# Plug-in motor amplifier board for a die bonder

**Who and why**
- Die bonder builders need one circuit board that drives four small motors and four valves, and that service staff can exchange on the spot.
- Volume: 400 a year.

**What it must do**
- Drive four 24 V brushed motors in both directions: 1 A each, all together, without a break; short peaks of 2.5 A.
- Switch four 24 V valves, 0.1 A each.
- Read four 24 V home switches and serve one CAN field bus, both isolated from the motor supply.
- Run from 24 V within 5 %.

**What it fits** (mm; x right, y rearward from the left carrier pillar's centre)
- Two M3 pillars: (0, 0) and (131, 0).
- Two-row sockets on a 1.27 grid, 3.05 wide: 2x15 at (40, -65.2) and (89.3, -65.2), long in x; 2x30 at (86, -4.5), long in y.
- Socket tops lie 5.5 below the pillar tops, the carrier 10 below.
- Free room: x -15 to 145, y -77 to 33, 30 above the pillar tops. Forward of y = -20 a cable clamp takes everything beyond x = 131.

**Use and service**
- Rack air 10 to 45 °C, moving at 2 m/s.
- No surface above 90 °C, because cables lie close by.
- Mass at most 180 g.
- Plugged in by hand: the front sockets together take 45 N, the rear one 45 N.
- The repair bench replaces the valve, switch, field bus and controller chips without soldering.

**Maker and cost**
- An electronics assembler with a small metal shop.
- Factory cost at most 250 euros; tooling for the whole product at most 1,000 euros.

---

**What 1 A on four axes means in heat**

Heat sets the layout. A linear stage holding a motor at half voltage would lose 12 V x 1 A = 12 W, or 48 W for four. A switching bridge loses far less. I choose an integrated H-bridge rated 55 V and 3 A, with 0.33 ohm a switch. Two switches conduct at a time, so 1 A costs 0.66 W cold. With hot silicon, switching and its own supply current I allow 2 W a bridge, 8 W in all.

The bridge is a TO-220 package with 11 leads and a copper tab, so it wants a metal face to be screwed to. Building each bridge from separate transistors and drivers would add placements and test time, which the cost limit doesn't invite at 400 a year.

**One bar for four bridges**

Four separate heat sinks could have the same total area as one. But each axis would then have only a quarter of it, and in a bonder one axis often works harder than the rest. A common bar lends the idle axes' area to the busy one, and needs two fixings in place of four sets.

The shape has three candidates:

- A solid 20 x 20 bar, 109 long, weighs 118 g. That is 74 g more than an angle of the same outline and takes the board to about 239 g, against 180.
- A standing plate 5 thick and 25 high must fill the room's whole width of 146 to have the angle's area. It would overhang the board at both ends and take the place of the chips at the left edge.
- An angle has about 90 cm2, counting the bridges' fronts for the area they cover. At 25 W/m2K, which I assume for 2 m/s, it reaches 45 + 8 / (25 x 0.009) = 81 °C, and its top leg takes vertical screws.

The angle wins. It also leaves the board free underneath: behind its front leg there are 18 mm of height for the 5 V regulator, the logic chip and other low parts, which are placed with the tracks in the circuit layout.

**Getting the bar to sit and the screws to hold**

The bar starts as 20 x 20 x 5 stock angle in 6063-T6. Its front is skimmed by 0.5 so that the tabs lie flat, which leaves 4.5 mm, or 1.5 diameters, for the M3 tab screws.

Those threads sit 5.6 below the top face, so their upper edge is at 4.1. The top leg is 5 thick and would block the tap's way out. A groove 8 wide along the inside corner thins that leg to 3 and clears it. The same groove seats two plain spacers, 6 in diameter and 20 long. They hold the bar's lower edge 3 mm above the board, off the tracks.

An M3 x 30 screw passes through 3 of bar, 20 of spacer, 1.6 of board, 1.5 of washers and a 2.4 nut, with 1.5 to spare. It ends 5.4 below the board, where the carrier leaves 10.

Between tab and bar goes a 0.3 mm filled silicone pad. Grease conducts better, but the board is washed after soldering. Over 290 mm2 of copper and at 1 W/mK the pad costs 2 W x 0.0003 / (1 x 0.00029) = 2 K.

**A board that reaches round the cable clamp**

The right carrier pillar's centre lies right on the limit that the clamp sets in front, and its hole needs board on all sides. So the board is 134 wide in front and 144 at the rear, with the step 11.7 forward of the pillar line. The front part stays 4 mm clear of the clamp.

The bridges stand in a row just behind the motor sockets, which keeps the motor tracks short. In 70 um copper, a track 1.0 wide bears about 3.9 A for a 10 K rise by IPC-2221. The board is FR4, 1.6 thick, with tracks outside and a ground plane and a supply plane inside.

The front headers' pins come up through the front strip, so four of the five bulk capacitors stand beside them. They are 12.2 high and the tab screws' axes are at 17.4, so a driver reaches the screws over them.

**Plugging in without bending pins**

Three shrouded headers hang underneath. Each cavity is 0.2 wider than the socket and has a 0.4 lead-in, so the shroud centres the socket before the pins arrive. The carrier screws get 3.6 holes: 0.3 of play a side, against 0.1 across the shrouds, which lie both ways, so the headers set the position and not the screws. A pin of the front headers is rated 3 A; paralleled pins load it to half.

The natural handle is the bar. It stands between the front headers and the bus header, and the front pair receives (65.2 - 32.1) / (65.2 - 4.5) = 55 % of a push over the spacers. Seating them takes 45 / 0.545, or about 83 N. The bus header then gets only about 38 N of its 45. I therefore keep two spots free of parts, 5 mm either side of that header's centre, for pressing it home directly.

On a board that has just been running, this handle is at about 81 °C and would burn the fingers that pull it. The bar therefore carries a pull strap, a loop of polyester webbing 20 wide and 0.8 thick. Two M3 x 8 screws, the same as at the tabs, hold both its ends on the top leg behind the groove, where that leg is 5 thick. The loop reaches 50 behind the bar and is 100 round inside. A finger 20 thick takes up about 38 of that, which leaves two sides of 31 and keeps the finger √(31² + 10²) - 10, or about 23, off the metal. If unplugging takes as much as plugging in, 90 N, the webbing bears 90 / (2 x 0.8 x (20 - 2 x 3.2)) = 4 MPa across its holes.

**Chips that the repair bench can pull**

Surface-mounted logic would be smaller and cheaper to place, but the bench must change chips without soldering. Ten chips therefore stand in turned-pin DIP sockets: the valve driver, two controllers, the CAN transceiver, two fast optocouplers for the bus and four for the switches. Two of the four switch couplers are turned round, so that all four field sides face each other.

**Making 400 a year with little tooling**

The year's bars use 400 x 0.109 = 44 m of angle. That can't carry an extrusion die of our own, so the bar is sawn from stock, milled, drilled, tapped, tumbled and anodised black. The threads are masked, so the tab screws tie the bar to the tabs at 0 V.

The bare board is drilled, plated, etched and routed; its inside corner has a 1 mm radius for the cutter. The pads are cut on a steel-rule die, which asks for one thickness and sound webs round the hole. Labels are cut by laser from polyester film and need no die. The pull strap is cut from bought webbing with a hot blade and its holes are melted through, so that nothing frays. Spacers, fasteners, headers, sockets, capacitors and chips are bought.

**Clamp first, solder second**

1. Solder the low parts, sockets, filter capacitors and headers.
2. With the bar's front face up in a jig that lines up the 44 leads, lay on pads and bridges and tighten the tab screws to 0.5 N m.
3. Set this power stage on the spacers, fit the bar screws and tighten the nuts to 0.4 N m.
4. Only now solder the bridges' leads, so that clamping doesn't strain the joints.
5. Solder the front capacitors, wash, plug in the chips, screw on the pull strap with threadlocker, as webbing gives under a screw, apply the labels and test.

**Check against the brief**

- Four motors at 1 A: to be tested.
- Peaks of 2.5 A: to be tested. The bridges are rated 3 A and the limit is set there. Four axes held at 2.5 A would put at least 4 x 0.66 x 6.25 = 16.5 W into the bar, which would then pass 90 °C, so such peaks must stay short. The bridges' thermal flag comes only at 145 °C in the silicon.
- Valves, switch inputs, CAN and the 24 V supply range: to be tested, with the controllers' programs.
- Isolation: to be tested. The distances between the isolated circuits and the rest are set in the circuit layout.
- Surface at most 90 °C: missed after long peaks and in still air, otherwise to be tested. I estimate 81 °C on the bar and 83 °C on the tabs. This depends on the 2 m/s; in still air the bar would pass 100 °C. Before release the bar must therefore get a temperature sensor that switches off all four bridges before any surface reaches 90 °C, after long peaks as well as when the air stops. The model still lacks this sensor. Its place on the bar, its link to the bridges and its threshold have to be worked out and tested, as only 7 K lie between the tabs' 83 °C and the limit, and at 2.5 A a tab is at least 4 K hotter than the bar.
- Pillars and sockets: met in their nominal places. The holes are 131 apart, the headers' centres lie at (40, -65.2), (89.3, -65.2) and (86, -4.5) from the left one, and the cavity floors stay 0.3 above the socket tops. Whether the position errors of both boards and their connectors fit into the 0.1 of play has to be worked out before release.
- Room: met. The board is 144 x 96 and the highest screw head, on the pull strap, stands 29.1 above the pillar tops. The header shrouds reach 9.2 below them, 0.8 clear of the carrier.
- Mass: not shown yet. I calculate 165 g against 180, but the regulator, logic chip, suppressors, copper layers and temperature sensor aren't drawn. Their masses have to be counted once the circuit layout is done.
- Seating by hand: to be tested. It takes two pushes, because the 83 N on the bar that seats the front pair doesn't seat the bus header. At 100 N in mid-span the bar sees about 100 x 94.3 / 4 / 310 = 8 MPa; 310 mm3 is the angle's section modulus, counting that it also bends sideways. The board, 60.7 between the header rows, sees about 6 x 100 x 60.7 / 4 / (127 x 1.6²) = 28 MPa if its full width carries the push.
- Chips replaceable without soldering: met, all ten. The bridges are soldered.
- Cost and tooling: not costed. Stock angle, bought spacers, integrated bridges and a single cutting die serve both, but the jig for the leads is tooling too. Parts and assembly have to be priced against the 250 euros, die and jig against the 1,000.

One more trade-off: suppressors, among the low parts of the circuit layout, are to absorb what the motors return when they brake. They suit stops, not a load that drives its motor for long.

design.py (build123d, millimetres) builds the pieces and their assembly, and ends with product, the parts list, where each made piece names the folder of its shop programs. Its other words: bodies: what moves as one, the first standing still; joins: how the copies of a body hold; order: each copy with the way it comes from, and how far; part_of: the larger machine; yearly: how many are made in a year; spec: the ratings, loads, sizes and flows of such a product.

FILE: design.py
"""Four-axis motor amplifier of a die bonder: a plug-in board with four H-bridges on one heat sink bar."""
from build123d import *


# Board; all places are measured from its front left corner
BOARD_W, BOARD_D, BOARD_T = 134, 96, 1.6
WING_W, WING_Y, WING_R = 10, 58, 1
MOUNTS = [(x, 69.7) for x in (7, 138)]  # take M3 screws into the carrier's pillars
M3, M3_PITCH, M3_CLOSE, M3_FREE, M3_WIDE = 3, 0.5, 3.2, 3.4, 3.6
LEAD_D, LEAD_HOLE, TAIL = 0.5, 0.8, 2.8
GRIP = 0.02  # interference of pins in shrouds and sockets

# H-bridge: TO-220 with 11 staggered leads, 17.5 over body and tab
BRIDGES = [(x, 14.1) for x in (46.7, 73.2, 97.2, 121.3)]  # middle of the front lead row
BRIDGE_W, BRIDGE_T, BRIDGE_H, BRIDGE_Z, BRIDGE_BACK = 20.2, 4.6, 10.7, 2.7, 9.7
TAB_T, TAB_TOP, TAB_CORNER, TAB_HOLE, TAB_HOLE_Z, NOTCH_R, NOTCH_Z = 1.6, 20.2, 3, 3.8, 17.4, 0.8, 14.8
BRIDGE_PITCH, BRIDGE_ROWS, BRIDGE_HOLE, BRIDGE_DRAFT = 1.7, 5.08, 1.2, 7
BRIDGE_LEAD_W, BRIDGE_LEAD_T, BRIDGE_LEAD_Y, KNEES, EMBED = 0.9, 0.4, 6.3, (2.1, 1.7), 1
BRIDGE_PINS = [((n - 5) * BRIDGE_PITCH, n % 2 * BRIDGE_ROWS) for n in range(11)]
DIMPLES = [(6.6, 8.5, 2.8), (-8.2, 5.2, 1.3)]  # x, z, diameter
PAD_W, PAD_H, PAD_T, PAD_HOLE_UP = 20.5, 21, 0.3, 5

# Heat sink bar and its fasteners
BAR_X, BAR_L, BAR_SIDE = 25, 109, 20
BAR_WALL = 5  # stock angle, open over the parts behind the bridges
BAR_SKIM = 0.5  # milled off the front, so that the tabs lie flat
BAR_FRONT = BAR_WALL - BAR_SKIM  # 1.5 diameters of thread for the tab screws
GROOVE_W, GROOVE_WEB = 8, 3  # along the inside corner: it seats the pillars and lets the taps run through
BAR_Y = BRIDGES[0][1] + BRIDGE_BACK + PAD_T
PILLARS = [(x, BAR_Y + 8) for x in (35, 129.3)]
PILLAR_D, PILLAR_H = 6, 20
BAR_TOP = PILLAR_H + GROOVE_WEB
BAR_TAPS = [(x - BAR_X, TAB_HOLE_Z - BAR_TOP) for x, _ in BRIDGES]
BAR_HOLES = [(x - BAR_X, y - BAR_Y) for x, y in PILLARS]
HEAD_D, HEAD_H, TAB_SCREW_L, BAR_SCREW_L, NUT_AF, NUT_H = 5.6, 2.4, 8, 30, 5.5, 2.4
WASHER_D, WASHER_T, LOCK_BORE, LOCK_D, LOCK_T = 6, 0.5, 3.1, 5.6, 1

# Pull strap: a webbing loop that keeps the hand off the hot bar
STRAP, STRAP_PITCH = (71, BAR_Y + 16), 12  # middle of its two screws, behind the groove
STRAP_W, STRAP_T, STRAP_HEEL, STRAP_FREE, STRAP_LOOP, STRAP_GAP = 20, 0.8, 10, 4, 50, 3
STRAP_SCREWS = [(STRAP[0] + aside, STRAP[1]) for aside in (-STRAP_PITCH / 2, STRAP_PITCH / 2)]
STRAP_TAPS = [(x - BAR_X, y - BAR_Y) for x, y in STRAP_SCREWS]

# Shrouded board-to-board headers: they take the carrier's two-row sockets on the 1.27 x 1.27 grid, 3.05 wide
FINE_GRID, HEADER_W, HEADER_H, HEADER_END = 1.27, 5.7, 9.2, 1.6
MATE_W, MATE_PLAY, LEAD_IN = 3.05, 0.2, 0.4  # the shroud centres the socket before the pins meet it
SHROUD_DEPTH, KEY_W, KEY_DEPTH, WELL, WASH_GAP = 4, 2.4, 1.8, 0.8, 0.3
HEADER_PIN, HEADER_POST, HEADER_TAIL, HEADER_HOLE = 0.4, 3.3, 2.4, 0.75
MOTOR_WAYS, MOTOR_HEADERS = 30, [(x, 4.5) for x in (47, 96.3)]
BUS_WAYS, BUS_HEADER = 60, (93, 65.2)
THUMB_SPOTS = [(BUS_HEADER[0] + aside, BUS_HEADER[1]) for aside in (-5, 5)]  # free of parts, to press that header home

# Socketed chips: DIP, 2.54 x 7.62, pin 1 at the right rear
GRID, DIP_ROWS = 2.54, 7.62
SOCKET_W, SOCKET_Z, SOCKET_TOP, CONTACT_D, CONTACT_DEPTH = 10, 1.2, 4, 1.4, 3.5
CHIP_W, CHIP_H, CHIP_TOP, LEG_W, LEG_T, LEG_TIP = 6.4, 3.2, 8, 1.5, 0.25, 3
CHIPS = {  # pins, middles
    "Valve driver": (20, [(16.5, 8.3)]),
    "Controller": (18, [(12.8, y) for y in (58.2, 90)]),
    "Transceiver": (8, [(14.1, 21.5)]),
    "Fast coupler": (8, [(14.1, y) for y in (31.8, 42.1)]),
    "Input coupler": (4, [(3.9, 79.7), (10.3, 79.7), (16, 68.5), (24.9, 68.5)]),
}
TURNED = CHIPS["Input coupler"][1][:2]  # by 180 degrees, so that the field sides of all four face each other

# Leaded capacitors
BULK, BULKS = (8, 11.5, 3.5), [(x, 5.2) for x in (63.3, 76, 111.5, 123.5)] + [(25.5, 19.2)]  # diameter, height, pitch
FILTER, FILTERS = (10, 13, 5), [(121.4, y) for y in (68.7, 90.2)]
CAN_Z, CAN_R, CAN_LEAD_D, CRIMP_Z, BUNG_H, SLEEVE_T, SLEEVE_LIP, VENT_SCORE = 0.7, 0.7, 0.6, 2.2, 2.5, 0.3, 1, 0.3
CERAMIC_PITCH, DROP = 5, [(1.6, 5.8, 0.8), (3.2, 6.4, 2), (5, 6.4, 2.5), (6.4, 5.6, 1.7), (6.9, 4.4, 0.6)]  # z, length, thickness
CERAMICS = [(x + 5.7, y) for x, y in BULKS[:4]] + [(33.2, 6.5)]

# Blank labels
FILM_T, CORNER_R = 0.1, 0.5
SERIAL_LABEL, SERIAL_LABEL_AT = (21.5, 14.5), (114, 33.3)
TEST_LABEL, TEST_LABEL_AT, TEST_LABEL_UNDER = (9.5, 7), (97.3, 38), (45.3, 28.3)
CHIP_LABEL = (21, 6)

UP, DOWN = (Align.CENTER, Align.CENTER, Align.MIN), (Align.CENTER, Align.CENTER, Align.MAX)


def dip_pins(pins):
    return GridLocations(GRID, DIP_ROWS, pins // 2, 2)


def header_pins(ways):
    return GridLocations(FINE_GRID, FINE_GRID, ways // 2, 2)


def make_board():
    with BuildPart() as board:
        with BuildSketch() as outline:
            Rectangle(BOARD_W, BOARD_D, align=Align.MIN)
            with Locations((BOARD_W, WING_Y)):
                Rectangle(WING_W, BOARD_D - WING_Y, align=Align.MIN)
            fillet(outline.vertices().sort_by_distance((BOARD_W, WING_Y, 0))[0], WING_R)
            for middles, pattern, d in [
                (MOUNTS, Locations((0, 0)), M3_WIDE),
                (PILLARS, Locations((0, 0)), M3_FREE),
                (BRIDGES, Locations(BRIDGE_PINS), BRIDGE_HOLE),
                (MOTOR_HEADERS, header_pins(MOTOR_WAYS), HEADER_HOLE),
                ([Location(BUS_HEADER, 90)], header_pins(BUS_WAYS), HEADER_HOLE),
                (BULKS, GridLocations(0, BULK[2], 1, 2), LEAD_HOLE),
                (FILTERS, GridLocations(FILTER[2], 0, 2, 1), LEAD_HOLE),
                (CERAMICS, GridLocations(0, CERAMIC_PITCH, 1, 2), LEAD_HOLE),
                *[(middles, dip_pins(pins), LEAD_HOLE) for pins, middles in CHIPS.values()],
            ]:
                with Locations(middles), Locations(pattern.local_locations):
                    Circle(d / 2, mode=Mode.SUBTRACT)
        extrude(amount=BOARD_T)
    return board.part


def make_heat_sink_bar():
    """Origin: the upper front edge, at the left end."""
    with BuildPart() as bar:
        with BuildSketch(Plane.YZ):
            Rectangle(BAR_SIDE - BAR_SKIM, BAR_WALL, align=(Align.MIN, Align.MAX))
            Rectangle(BAR_FRONT, BAR_SIDE, align=(Align.MIN, Align.MAX))
            with Locations((BAR_FRONT, -GROOVE_WEB)):
                Rectangle(GROOVE_W, BAR_WALL, align=(Align.MIN, Align.MAX), mode=Mode.SUBTRACT)
        extrude(amount=BAR_L)
        with Locations(BAR_HOLES):
            Hole(M3_FREE / 2)
        with Locations(STRAP_TAPS):
            Hole(M3 / 2)
        with Locations(Plane.XZ), Locations(BAR_TAPS):
            Hole(M3 / 2, BAR_FRONT)
    return bar.part


def make_thermal_pad():
    with BuildPart() as pad:
        with BuildSketch():
            RectangleRounded(PAD_W, PAD_H, CORNER_R)
            with Locations((0, PAD_HOLE_UP)):
                Circle(TAB_HOLE / 2, mode=Mode.SUBTRACT)
        extrude(amount=PAD_T)
    return pad.part


def make_pull_strap():
    """Both ends of the webbing, one on the other, and the loop behind the bar. Origin: under the middle of the screws."""
    with BuildPart() as strap:
        with BuildSketch(Plane.YZ):
            with Locations((STRAP_FREE + STRAP_LOOP / 2, STRAP_T)):
                SlotOverall(STRAP_LOOP, STRAP_GAP + 2 * STRAP_T)
                SlotOverall(STRAP_LOOP - 2 * STRAP_T, STRAP_GAP, mode=Mode.SUBTRACT)
            with Locations((-STRAP_HEEL, 0)):
                Rectangle(STRAP_HEEL + STRAP_FREE + STRAP_T / 2, 2 * STRAP_T, align=Align.MIN)
        extrude(amount=STRAP_W / 2, both=True)
        with GridLocations(STRAP_PITCH, 0, 2, 1):
            Hole(M3_CLOSE / 2)
    return strap.part


def make_label(width, height):
    with BuildPart() as label:
        with BuildSketch():
            RectangleRounded(width, height, CORNER_R)
        extrude(amount=FILM_T)
    return label.part


def make_bridge():
    """The moulded body, and the copper frame of tab and leads."""
    with BuildPart() as frame:
        with BuildSketch(Plane.XZ.offset(-BRIDGE_BACK)) as tab:
            with Locations((0, BRIDGE_Z + EMBED)):
                Rectangle(BRIDGE_W - 2 * EMBED, BRIDGE_H, align=UP[1:])
            with Locations((0, TAB_TOP)):
                Rectangle(BRIDGE_W, TAB_TOP - BRIDGE_Z - BRIDGE_H, align=DOWN[1:])
            chamfer(tab.vertices().group_by(Axis.Y)[-1], TAB_CORNER)
            with Locations((0, TAB_HOLE_Z)):
                Circle(TAB_HOLE / 2, mode=Mode.SUBTRACT)
            with Locations((0, NOTCH_Z)), GridLocations(BRIDGE_W, 0, 2, 1):
                Circle(NOTCH_R, mode=Mode.SUBTRACT)
        extrude(amount=TAB_T)
        for x, y in BRIDGE_PINS:
            with BuildSketch(Plane.YZ.offset(x)):
                with BuildLine():
                    FilletPolyline((BRIDGE_LEAD_Y, BRIDGE_Z + EMBED), (BRIDGE_LEAD_Y, KNEES[0]), (y, KNEES[1]), (y, -TAIL), radius=0.4)
                trace(line_width=BRIDGE_LEAD_T)
            extrude(amount=BRIDGE_LEAD_W / 2, both=True)
    with BuildPart() as body:
        with BuildSketch(Plane.XZ.offset(TAB_T - BRIDGE_BACK)) as parting:
            with Locations((0, BRIDGE_Z)):
                Rectangle(BRIDGE_W, BRIDGE_H, align=UP[1:])
        extrude(amount=BRIDGE_T - TAB_T, taper=BRIDGE_DRAFT)
        extrude(parting.sketch, amount=-TAB_T)
        for x, z, d in DIMPLES:
            with Locations(Plane.XZ.offset(BRIDGE_T - BRIDGE_BACK)), Locations((x, z)):
                Hole(d / 2, 0.2)
        add(frame.part, mode=Mode.SUBTRACT)
    return body.part, frame.part


def make_header(ways):
    """The shroud and its pins."""
    row = ways // 2 * FINE_GRID
    length, floor = row + 2 * HEADER_END, HEADER_H - SHROUD_DEPTH
    with BuildPart() as pins:
        with Locations((0, 0, -HEADER_TAIL)), header_pins(ways):
            Box(HEADER_PIN, HEADER_PIN, HEADER_TAIL + floor + HEADER_POST, align=UP)
    with BuildPart() as shroud:
        Box(length, HEADER_W, HEADER_H, align=UP)
        Box(row, HEADER_W, WASH_GAP, align=UP, mode=Mode.SUBTRACT)
        with Locations((0, 0, HEADER_H)):
            Box(row + 2 * MATE_PLAY, MATE_W + MATE_PLAY, SHROUD_DEPTH, align=DOWN, mode=Mode.SUBTRACT)
            chamfer(shroud.faces().sort_by(Axis.Z)[-1].inner_wires()[0].edges(), LEAD_IN)
            Box(length, KEY_W, KEY_DEPTH, align=DOWN, mode=Mode.SUBTRACT)
        with Locations((0, 0, floor)), header_pins(ways):
            Box(WELL, WELL, WELL, align=DOWN, mode=Mode.SUBTRACT)
            Box(HEADER_PIN - GRIP, HEADER_PIN - GRIP, floor, align=DOWN, mode=Mode.SUBTRACT)
    return shroud.part, pins.part


def make_socket(pins):
    """The frame and its turned contacts."""
    with BuildPart() as contacts:
        with dip_pins(pins):
            Cylinder(CONTACT_D / 2, SOCKET_TOP, align=UP)
            Cylinder(LEAD_D / 2, TAIL, align=DOWN)
            with Locations((0, 0, SOCKET_TOP)):
                Hole((LEAD_D - GRIP) / 2, CONTACT_DEPTH)
    with BuildPart() as frame:
        with BuildSketch(Plane.XY.offset(SOCKET_Z)):
            Rectangle(pins // 2 * GRID, SOCKET_W)
            Rectangle((pins // 2 - 1) * GRID, SOCKET_W / 2, mode=Mode.SUBTRACT)
            with dip_pins(pins):
                Circle(CONTACT_D / 2, mode=Mode.SUBTRACT)
        extrude(amount=SOCKET_TOP - SOCKET_Z)
    return frame.part, contacts.part


def make_chip(pins):
    """The moulded body and its legs, as they stand in a socket."""
    length, seam = pins // 2 * GRID - 0.2, CHIP_TOP - CHIP_H / 2
    with BuildPart() as body:
        with BuildSketch(Plane.XY.offset(seam)):
            Rectangle(length, CHIP_W)
        extrude(amount=CHIP_H / 2, both=True, taper=5)
        with Locations((length / 2, 0, CHIP_TOP)):
            Hole(0.8, 0.6)  # pin 1 notch
    with BuildPart() as legs:
        with Locations((0, 0, SOCKET_TOP)), GridLocations(GRID, 0, pins // 2, 1):
            Box(LEG_W, DIP_ROWS + LEG_T, seam + LEG_T - SOCKET_TOP, align=UP)
            fillet(legs.edges().filter_by(Axis.X).group_by(Axis.Z)[-1], 0.4)
            Box(LEG_W, DIP_ROWS - LEG_T, seam - SOCKET_TOP, align=UP, mode=Mode.SUBTRACT)
        with Locations((0, 0, SOCKET_TOP)), dip_pins(pins):
            Cylinder(LEAD_D / 2, LEG_TIP, align=DOWN)  # round tips
        add(body.part, mode=Mode.SUBTRACT)
    return body.part, legs.part


def make_electrolytic(d, height, pitch):
    """The sleeve with the rubber bung, and the can with the leads."""
    top = CAN_Z + height
    with BuildPart() as can:
        with Locations((0, 0, CAN_Z + BUNG_H)):
            Cylinder(d / 2 - SLEEVE_T, height - BUNG_H - SLEEVE_T, align=UP)
        fillet(can.edges().group_by(Axis.Z)[-1], CAN_R - SLEEVE_T)
        with Locations((0, 0, -TAIL)), GridLocations(pitch, 0, 2, 1):
            Cylinder(CAN_LEAD_D / 2, TAIL + BUNG_H, align=UP)
        unscored = can.part
        with Locations((0, 0, top - SLEEVE_T)), PolarLocations(0, 2, angular_range=180):
            Box(d - 3 * SLEEVE_LIP, VENT_SCORE, VENT_SCORE, mode=Mode.SUBTRACT)
    with BuildPart() as sleeve:
        with Locations((0, 0, CAN_Z)):
            Cylinder(d / 2, height, align=UP)
        fillet(sleeve.edges().filter_by(GeomType.CIRCLE), CAN_R)
        with Locations((0, 0, CRIMP_Z)):
            Torus((d + CAN_R) / 2, CAN_R, mode=Mode.SUBTRACT)
        with Locations((0, 0, top)):
            Hole(d / 2 - SLEEVE_LIP, 2 * SLEEVE_T)
        add(unscored, mode=Mode.SUBTRACT)
    return sleeve.part, can.part


def make_ceramic():
    """The dipped, drop-shaped body and its leads."""
    with BuildPart() as leads:
        with Locations((0, 0, -TAIL)), GridLocations(CERAMIC_PITCH, 0, 2, 1):
            Cylinder(LEAD_D / 2, TAIL + DROP[0][0], align=UP)
    with BuildPart() as body:
        for z, length, thickness in DROP:
            with BuildSketch(Plane.XY.offset(z)):
                SlotOverall(length, thickness)
        loft()
    return body.part, leads.part


def make_screw(length):
    with BuildPart() as screw:
        Cylinder(HEAD_D / 2, HEAD_H, align=UP)
        fillet(screw.edges().group_by(Axis.Z)[-1], 1.3)
        Cylinder(M3 / 2, length, align=DOWN)
        chamfer(screw.edges().group_by(Axis.Z)[0], 0.35)
        for angle in (0, 90):  # cross recess
            with BuildSketch(Plane.XZ.rotated((0, 0, angle))):
                Polygon((-1.5, HEAD_H), (-0.4, 0.7), (0.4, 0.7), (1.5, HEAD_H), align=None)
            extrude(amount=0.35, both=True, mode=Mode.SUBTRACT)
    return screw.part


def make_pillar():
    with BuildPart() as pillar:
        Cylinder(PILLAR_D / 2, PILLAR_H, align=UP)
        Hole(M3_CLOSE / 2)
    return pillar.part


def make_nut():
    with BuildPart() as nut:
        Cylinder(0.59 * NUT_AF, NUT_H, align=UP)
        chamfer(nut.edges().filter_by(GeomType.CIRCLE), 0.4)
        with BuildSketch():
            RegularPolygon(NUT_AF / 2, 6, major_radius=False, rotation=30)
        extrude(amount=NUT_H, mode=Mode.INTERSECT)
        Hole(M3 / 2)
    return nut.part


def make_washer():
    with BuildPart() as washer:
        Cylinder(WASHER_D / 2, WASHER_T, align=UP)
        Hole(M3_CLOSE / 2)
    return washer.part


def make_lock_washer():
    """Pressed flat; free, it stands twice as high."""
    with BuildPart() as washer:
        Cylinder(LOCK_D / 2, LOCK_T, align=UP)
        Hole(LOCK_BORE / 2)
        with Locations(Location((LOCK_D / 2, 0, LOCK_T / 2), (30, 0, 0))):
            Box(LOCK_D / 2, 0.2, 4 * LOCK_T, mode=Mode.SUBTRACT)
    return washer.part


def above(places, z=0, angle=0):
    return [Location((x, y, HEADER_H + BOARD_T + z), (0, 0, angle)) for x, y in places]


def below(places, z=0, angle=0):
    return [Location((x, y, HEADER_H - z), (180, 0, angle)) for x, y in places]


if __name__ == "__main__":
    bridge, ceramic = make_bridge(), make_ceramic()
    motor_header, bus_header = make_header(MOTOR_WAYS), make_header(BUS_WAYS)
    bulk, smoothing = make_electrolytic(*BULK), make_electrolytic(*FILTER)
    sizes = {pins for pins, _ in CHIPS.values()}
    socket, chip = {n: make_socket(n) for n in sizes}, {n: make_chip(n) for n in sizes}
    chips = {name: [above([m], angle=180 * (m in TURNED))[0] for m in middles] for name, (_, middles) in CHIPS.items()}
    sockets = {n: [p for name in CHIPS if CHIPS[name][0] == n for p in chips[name]] for n in sizes}
    pads = [p * Rot(90, 0, 0) for p in above([(x, BAR_Y) for x, _ in BRIDGES], TAB_HOLE_Z - PAD_HOLE_UP)]
    tabs = [p * Rot(90, 0, 0) for p in above([(x, BAR_Y - PAD_T - TAB_T) for x, _ in BRIDGES], TAB_HOLE_Z)]
    seats = tabs + below(PILLARS)
    strap_seats = above(STRAP_SCREWS, BAR_TOP + 2 * STRAP_T)
    short_screws = [p * Pos(Z=WASHER_T + LOCK_T) for p in tabs] + [p * Pos(Z=WASHER_T) for p in strap_seats]
    test_labels = above([TEST_LABEL_AT], BAR_TOP) + below([TEST_LABEL_UNDER])
    assembly = Compound(children=[
        Location((0, 0, HEADER_H)) * make_board(),  # Board-1
        *[p * make_heat_sink_bar() for p in above([(BAR_X, BAR_Y)], BAR_TOP)],  # Heat sink bar
        *[p * make_thermal_pad() for p in pads],  # Thermal pad
        *[p * make_pull_strap() for p in above([STRAP], BAR_TOP)],  # Pull strap
        *[p * make_label(*SERIAL_LABEL) for p in above([SERIAL_LABEL_AT], BAR_TOP)],  # Serial label
        *[p * make_label(*TEST_LABEL) for p in test_labels],  # Test label
        *[p * make_label(*CHIP_LABEL) for p in above(CHIPS["Controller"][1], CHIP_TOP)],  # Chip label
        *[p * make_pillar() for p in above(PILLARS)],  # Pillar
        *[p * make_washer() for p in seats + strap_seats],  # Washer
        *[p * Pos(Z=WASHER_T) * make_lock_washer() for p in seats],  # Lock washer
        *[p * make_nut() for p in below(PILLARS, WASHER_T + LOCK_T)],  # Nut
        *[p * make_screw(BAR_SCREW_L) for p in above(PILLARS, BAR_TOP)],  # Bar screw
        *[p * make_screw(TAB_SCREW_L) for p in short_screws],  # Tab screw
        *[p * bridge[0] for p in above(BRIDGES)],  # Bridge
        *[p * bridge[1] for p in above(BRIDGES)],  # Bridge leads
        *[p * motor_header[0] for p in below(MOTOR_HEADERS)],  # Motor header
        *[p * motor_header[1] for p in below(MOTOR_HEADERS)],  # Motor header leads
        *[p * bus_header[0] for p in below([BUS_HEADER], angle=90)],  # Bus header
        *[p * bus_header[1] for p in below([BUS_HEADER], angle=90)],  # Bus header leads
        *[p * bulk[0] for p in above(BULKS, angle=90)],  # Bulk capacitor
        *[p * bulk[1] for p in above(BULKS, angle=90)],  # Bulk capacitor leads
        *[p * smoothing[0] for p in above(FILTERS)],  # Filter capacitor
        *[p * smoothing[1] for p in above(FILTERS)],  # Filter capacitor leads
        *[p * ceramic[0] for p in above(CERAMICS, angle=90)],  # Ceramic capacitor
        *[p * ceramic[1] for p in above(CERAMICS, angle=90)],  # Ceramic capacitor leads
        *[p * socket[20][0] for p in sockets[20]],  # DIP20 socket
        *[p * socket[20][1] for p in sockets[20]],  # DIP20 socket leads
        *[p * socket[18][0] for p in sockets[18]],  # DIP18 socket
        *[p * socket[18][1] for p in sockets[18]],  # DIP18 socket leads
        *[p * socket[8][0] for p in sockets[8]],  # DIP8 socket
        *[p * socket[8][1] for p in sockets[8]],  # DIP8 socket leads
        *[p * socket[4][0] for p in sockets[4]],  # DIP4 socket
        *[p * socket[4][1] for p in sockets[4]],  # DIP4 socket leads
        *[p * chip[20][0] for p in chips["Valve driver"]],  # Valve driver
        *[p * chip[20][1] for p in chips["Valve driver"]],  # Valve driver leads
        *[p * chip[18][0] for p in chips["Controller"]],  # Controller
        *[p * chip[18][1] for p in chips["Controller"]],  # Controller leads
        *[p * chip[8][0] for p in chips["Transceiver"]],  # Transceiver
        *[p * chip[8][1] for p in chips["Transceiver"]],  # Transceiver leads
        *[p * chip[8][0] for p in chips["Fast coupler"]],  # Fast coupler
        *[p * chip[8][1] for p in chips["Fast coupler"]],  # Fast coupler leads
        *[p * chip[4][0] for p in chips["Input coupler"]],  # Input coupler
        *[p * chip[4][1] for p in chips["Input coupler"]],  # Input coupler leads
    ])

# Bought units, each an insulating body and its metal: copies, name as sold, material and finish of both
EPOXY, TINNED = ("epoxy moulding compound", "#565755 plastic"), ("copper", "tin")  # a bridge's tab counts among its leads
SHROUD, GILT = ("PPS-GF40", "#474b57 plastic"), ("phosphor bronze", "gold")
SLEEVE, CAN = ("PET", "black plastic"), ("aluminium 1050-H14", "aluminium")
SOLDERED = {
    "Bridge": (len(BRIDGES), "H-bridge LMD18200T, 55 V 3 A, TO-220-11", EPOXY, TINNED),
    "Motor header": (len(MOTOR_HEADERS), "shrouded pin header 2x15, 1.27 mm pitch, 3 A a pin", SHROUD, GILT),  # loaded to half
    "Bus header": (1, "shrouded pin header 2x30, 1.27 mm pitch", SHROUD, GILT),
    "Bulk capacitor": (len(BULKS), "electrolytic capacitor 220 uF 35 V 105 C, 8 x 11.5, 0.6 A ripple", SLEEVE, CAN),
    "Filter capacitor": (len(FILTERS), "electrolytic capacitor 330 uF 35 V 105 C, 10 x 13", SLEEVE, CAN),
    "Ceramic capacitor": (len(CERAMICS), "dipped ceramic capacitor 1 uF 50 V", ("cast epoxy", "#f0b428 plastic"), TINNED),
    **{f"DIP{n} socket": (count, f"turned-pin IC socket DIP-{n}", ("PBT-GF30 V0", "black plastic"), ("brass", "tin"))
       for n, count in ((20, 1), (18, 2), (8, 3), (4, 4))},
}
PLUGGED = {name: (len(CHIPS[name][1]), f"{sold}, DIP-{CHIPS[name][0]}", EPOXY, TINNED) for name, sold in {
    "Valve driver": "quad high-side driver LMD18400N", "Controller": "microcontroller PIC16F84", "Transceiver": "CAN transceiver PCA82C251",
    "Fast coupler": "optocoupler HCPL-2601", "Input coupler": "optocoupler PC817"}.items()}
UNITS = SOLDERED | PLUGGED
SOCKETS = [name for name in SOLDERED if name.endswith("socket")]


def copies(name, count):
    return [f"{name}-{n + 1}" for n in range(count)]


def leads(names):
    return [copy for name in names for copy in copies(f"{name} leads", UNITS[name][0])]


def units(*names):
    return [copy for name in names for copy in copies(name, UNITS[name][0])] + leads(names)


def steps(*rows):
    return [{"put": put, "from": side, "travel": 35} for put, side in rows]


def screw_set(n):
    washers = [{"put": [f"{name}-{n}"], "from": REAR, "travel": TAB_SCREW_L + 2} for name in ("Lock washer", "Washer")]
    return {"group": f"screw set-{n}", "steps": [{"put": [f"Tab screw-{n}"]}, *washers]}


TOP, UNDER, FRONT, REAR = [0, 0, 1], [0, 0, -1], [0, -1, 0], [0, 1, 0]
product = {
    "name": "Bonder motor amplifier board",
    "yearly": 400,
    "part_of": "die bonder",
    "pieces": {
        "Board": {"folder": "board", "material": "FR4", "finish": "#3f8f3a plastic"},  # green solder mask and tinned pads
        "Heat sink bar": {"folder": "heat_sink_bar", "material": "aluminium 6063-T6", "finish": "black anodised",
                          "threads": [{"male": False, "d": M3, "pitch": M3_PITCH, "from": start, "to": end} for start, end in [
                              *[([x, 0, z], [x, BAR_FRONT, z]) for x, z in BAR_TAPS],
                              *[([x, y, 0], [x, y, -BAR_WALL]) for x, y in STRAP_TAPS]]]},
        "Thermal pad": {"folder": "thermal_pad", "material": "silicone", "finish": "#d6d5c6 plastic"},  # ceramic-filled, on glass cloth
        "Pull strap": {"folder": "pull_strap", "material": "PET", "finish": "black plastic"},  # woven webbing
        **{f"{name} label": {"folder": f"{name.lower()}_label", "material": "PET", "finish": "white plastic"} for name in ("Serial", "Test", "Chip")},
        "Pillar": {"bought": "aluminium round spacer M3 x 20, plain, outside 6", "material": "aluminium 6061-T6", "finish": "aluminium", "grams": 1.1},
        "Washer": {"bought": "small plain washer M3, DIN 433, 3.2 x 6 x 0.5", "material": "zinc steel", "finish": "zinc steel", "grams": 0.08},
        "Lock washer": {"bought": "spring lock washer M3, DIN 7980, square section, 3.1 x 5.6 x 1", "material": "zinc steel", "finish": "zinc steel", "grams": 0.1},
        "Nut": {"bought": "ISO4032 M3", "finish": "zinc steel"},
        "Bar screw": {"bought": f"ISO7045 M3x{BAR_SCREW_L}", "finish": "zinc steel"},
        "Tab screw": {"bought": f"ISO7045 M3x{TAB_SCREW_L}", "finish": "#c9ab55 yellow passivated"},  # four tie the bar to the tabs, at 0 V; two hold the pull strap
        **{name + suffix: {"bought": sold, "material": material, "finish": finish}
           for name, (_, sold, *parts) in UNITS.items() for suffix, (material, finish) in zip(("", " leads"), parts)},
    },
    "bodies": {"board": ["Board-1"]},
    "joins": [
        *[[copy, "Board-1", "solder"] for copy in leads(SOLDERED)],
        *[[legs, contacts, "press"] for legs, contacts in zip(leads(PLUGGED), leads(SOCKETS))],  # spring clips; the chips pull out
        *[[pins, pins.replace(" leads", ""), "press"] for pins in leads(["Motor header", "Bus header"])],  # by the headers' maker
        *[[f"Chip label-{n}", f"Controller-{n}", "glue"] for n in (1, 2)],  # all labels are self-adhesive
        ["Serial label-1", "Heat sink bar-1", "glue"], ["Test label-1", "Heat sink bar-1", "glue"], ["Test label-2", "Board-1", "glue"],
    ],
    "order": [
        *[screw_set(n + 1) for n in range(len(BRIDGES))],
        {"group": "power stage", "steps": [{"put": ["Heat sink bar-1"]}, *steps(  # front face up, in a jig that lines up the 44 leads
            (copies("Thermal pad", 4), FRONT),
            (units("Bridge"), FRONT),
            (copies("@screw set", 4), FRONT),  # 0.5 N m
        )]},
        {"put": ["Board-1"]},
        *steps(
            *[([contacts.replace(" leads", ""), contacts], TOP) for contacts in leads(SOCKETS)],
            (units("Filter capacitor"), TOP),
            (units("Motor header", "Bus header"), UNDER),
            (copies("Pillar", 2), TOP),
            (["@power stage"], TOP),
            (copies("Bar screw", 2), TOP),
            (["Washer-5", "Washer-6"], UNDER),
            (["Lock washer-5", "Lock washer-6"], UNDER),
            (copies("Nut", 2), UNDER),  # 0.4 N m; only then are the bridges soldered
            (units("Bulk capacitor", "Ceramic capacitor"), TOP),
            (units(*PLUGGED), TOP),  # the controllers are programmed first, the logic chip afterwards through the bus header
            (["Pull strap-1"], TOP),
            (["Washer-7", "Washer-8"], TOP),
            (["Tab screw-5", "Tab screw-6"], TOP),  # with threadlocker
            (["Serial label-1", "Test label-1", *copies("Chip label", 2)], TOP),
            (["Test label-2"], UNDER),
        ),
    ],
    "spec": {
        "size": [BOARD_W + WING_W, BOARD_D, HEADER_H + BOARD_T + BAR_TOP + 2 * STRAP_T + WASHER_T + HEAD_H],
        "grams": 165,
        "volts": 24,  # within 5 %; motor supply and control supply are each fused on the carrier
        "watts": 110,  # taken in at 1 A a motor, with peaks limited to 3 A; 5 to 8 W of it heat the bar
        "range_c": [10, 45],
        "loads": [{"on": "Heat sink bar-1", "newtons": 100, "way": UNDER},  # a hand seats the motor headers, and two thumbs the bus header
                  *[{"on": "Board-1", "newtons": 25, "way": UNDER, "at": [x, y, HEADER_H + BOARD_T]} for x, y in THUMB_SPOTS]],
        "mates": [["Board-1", f"holes {MOUNTS[1][0] - MOUNTS[0][0]}"], ["Bus header-1", "header 2x30 at 1.27"],
                  *[[copy, "header 2x15 at 1.27"] for copy in copies("Motor header", 2)]],
    },
}
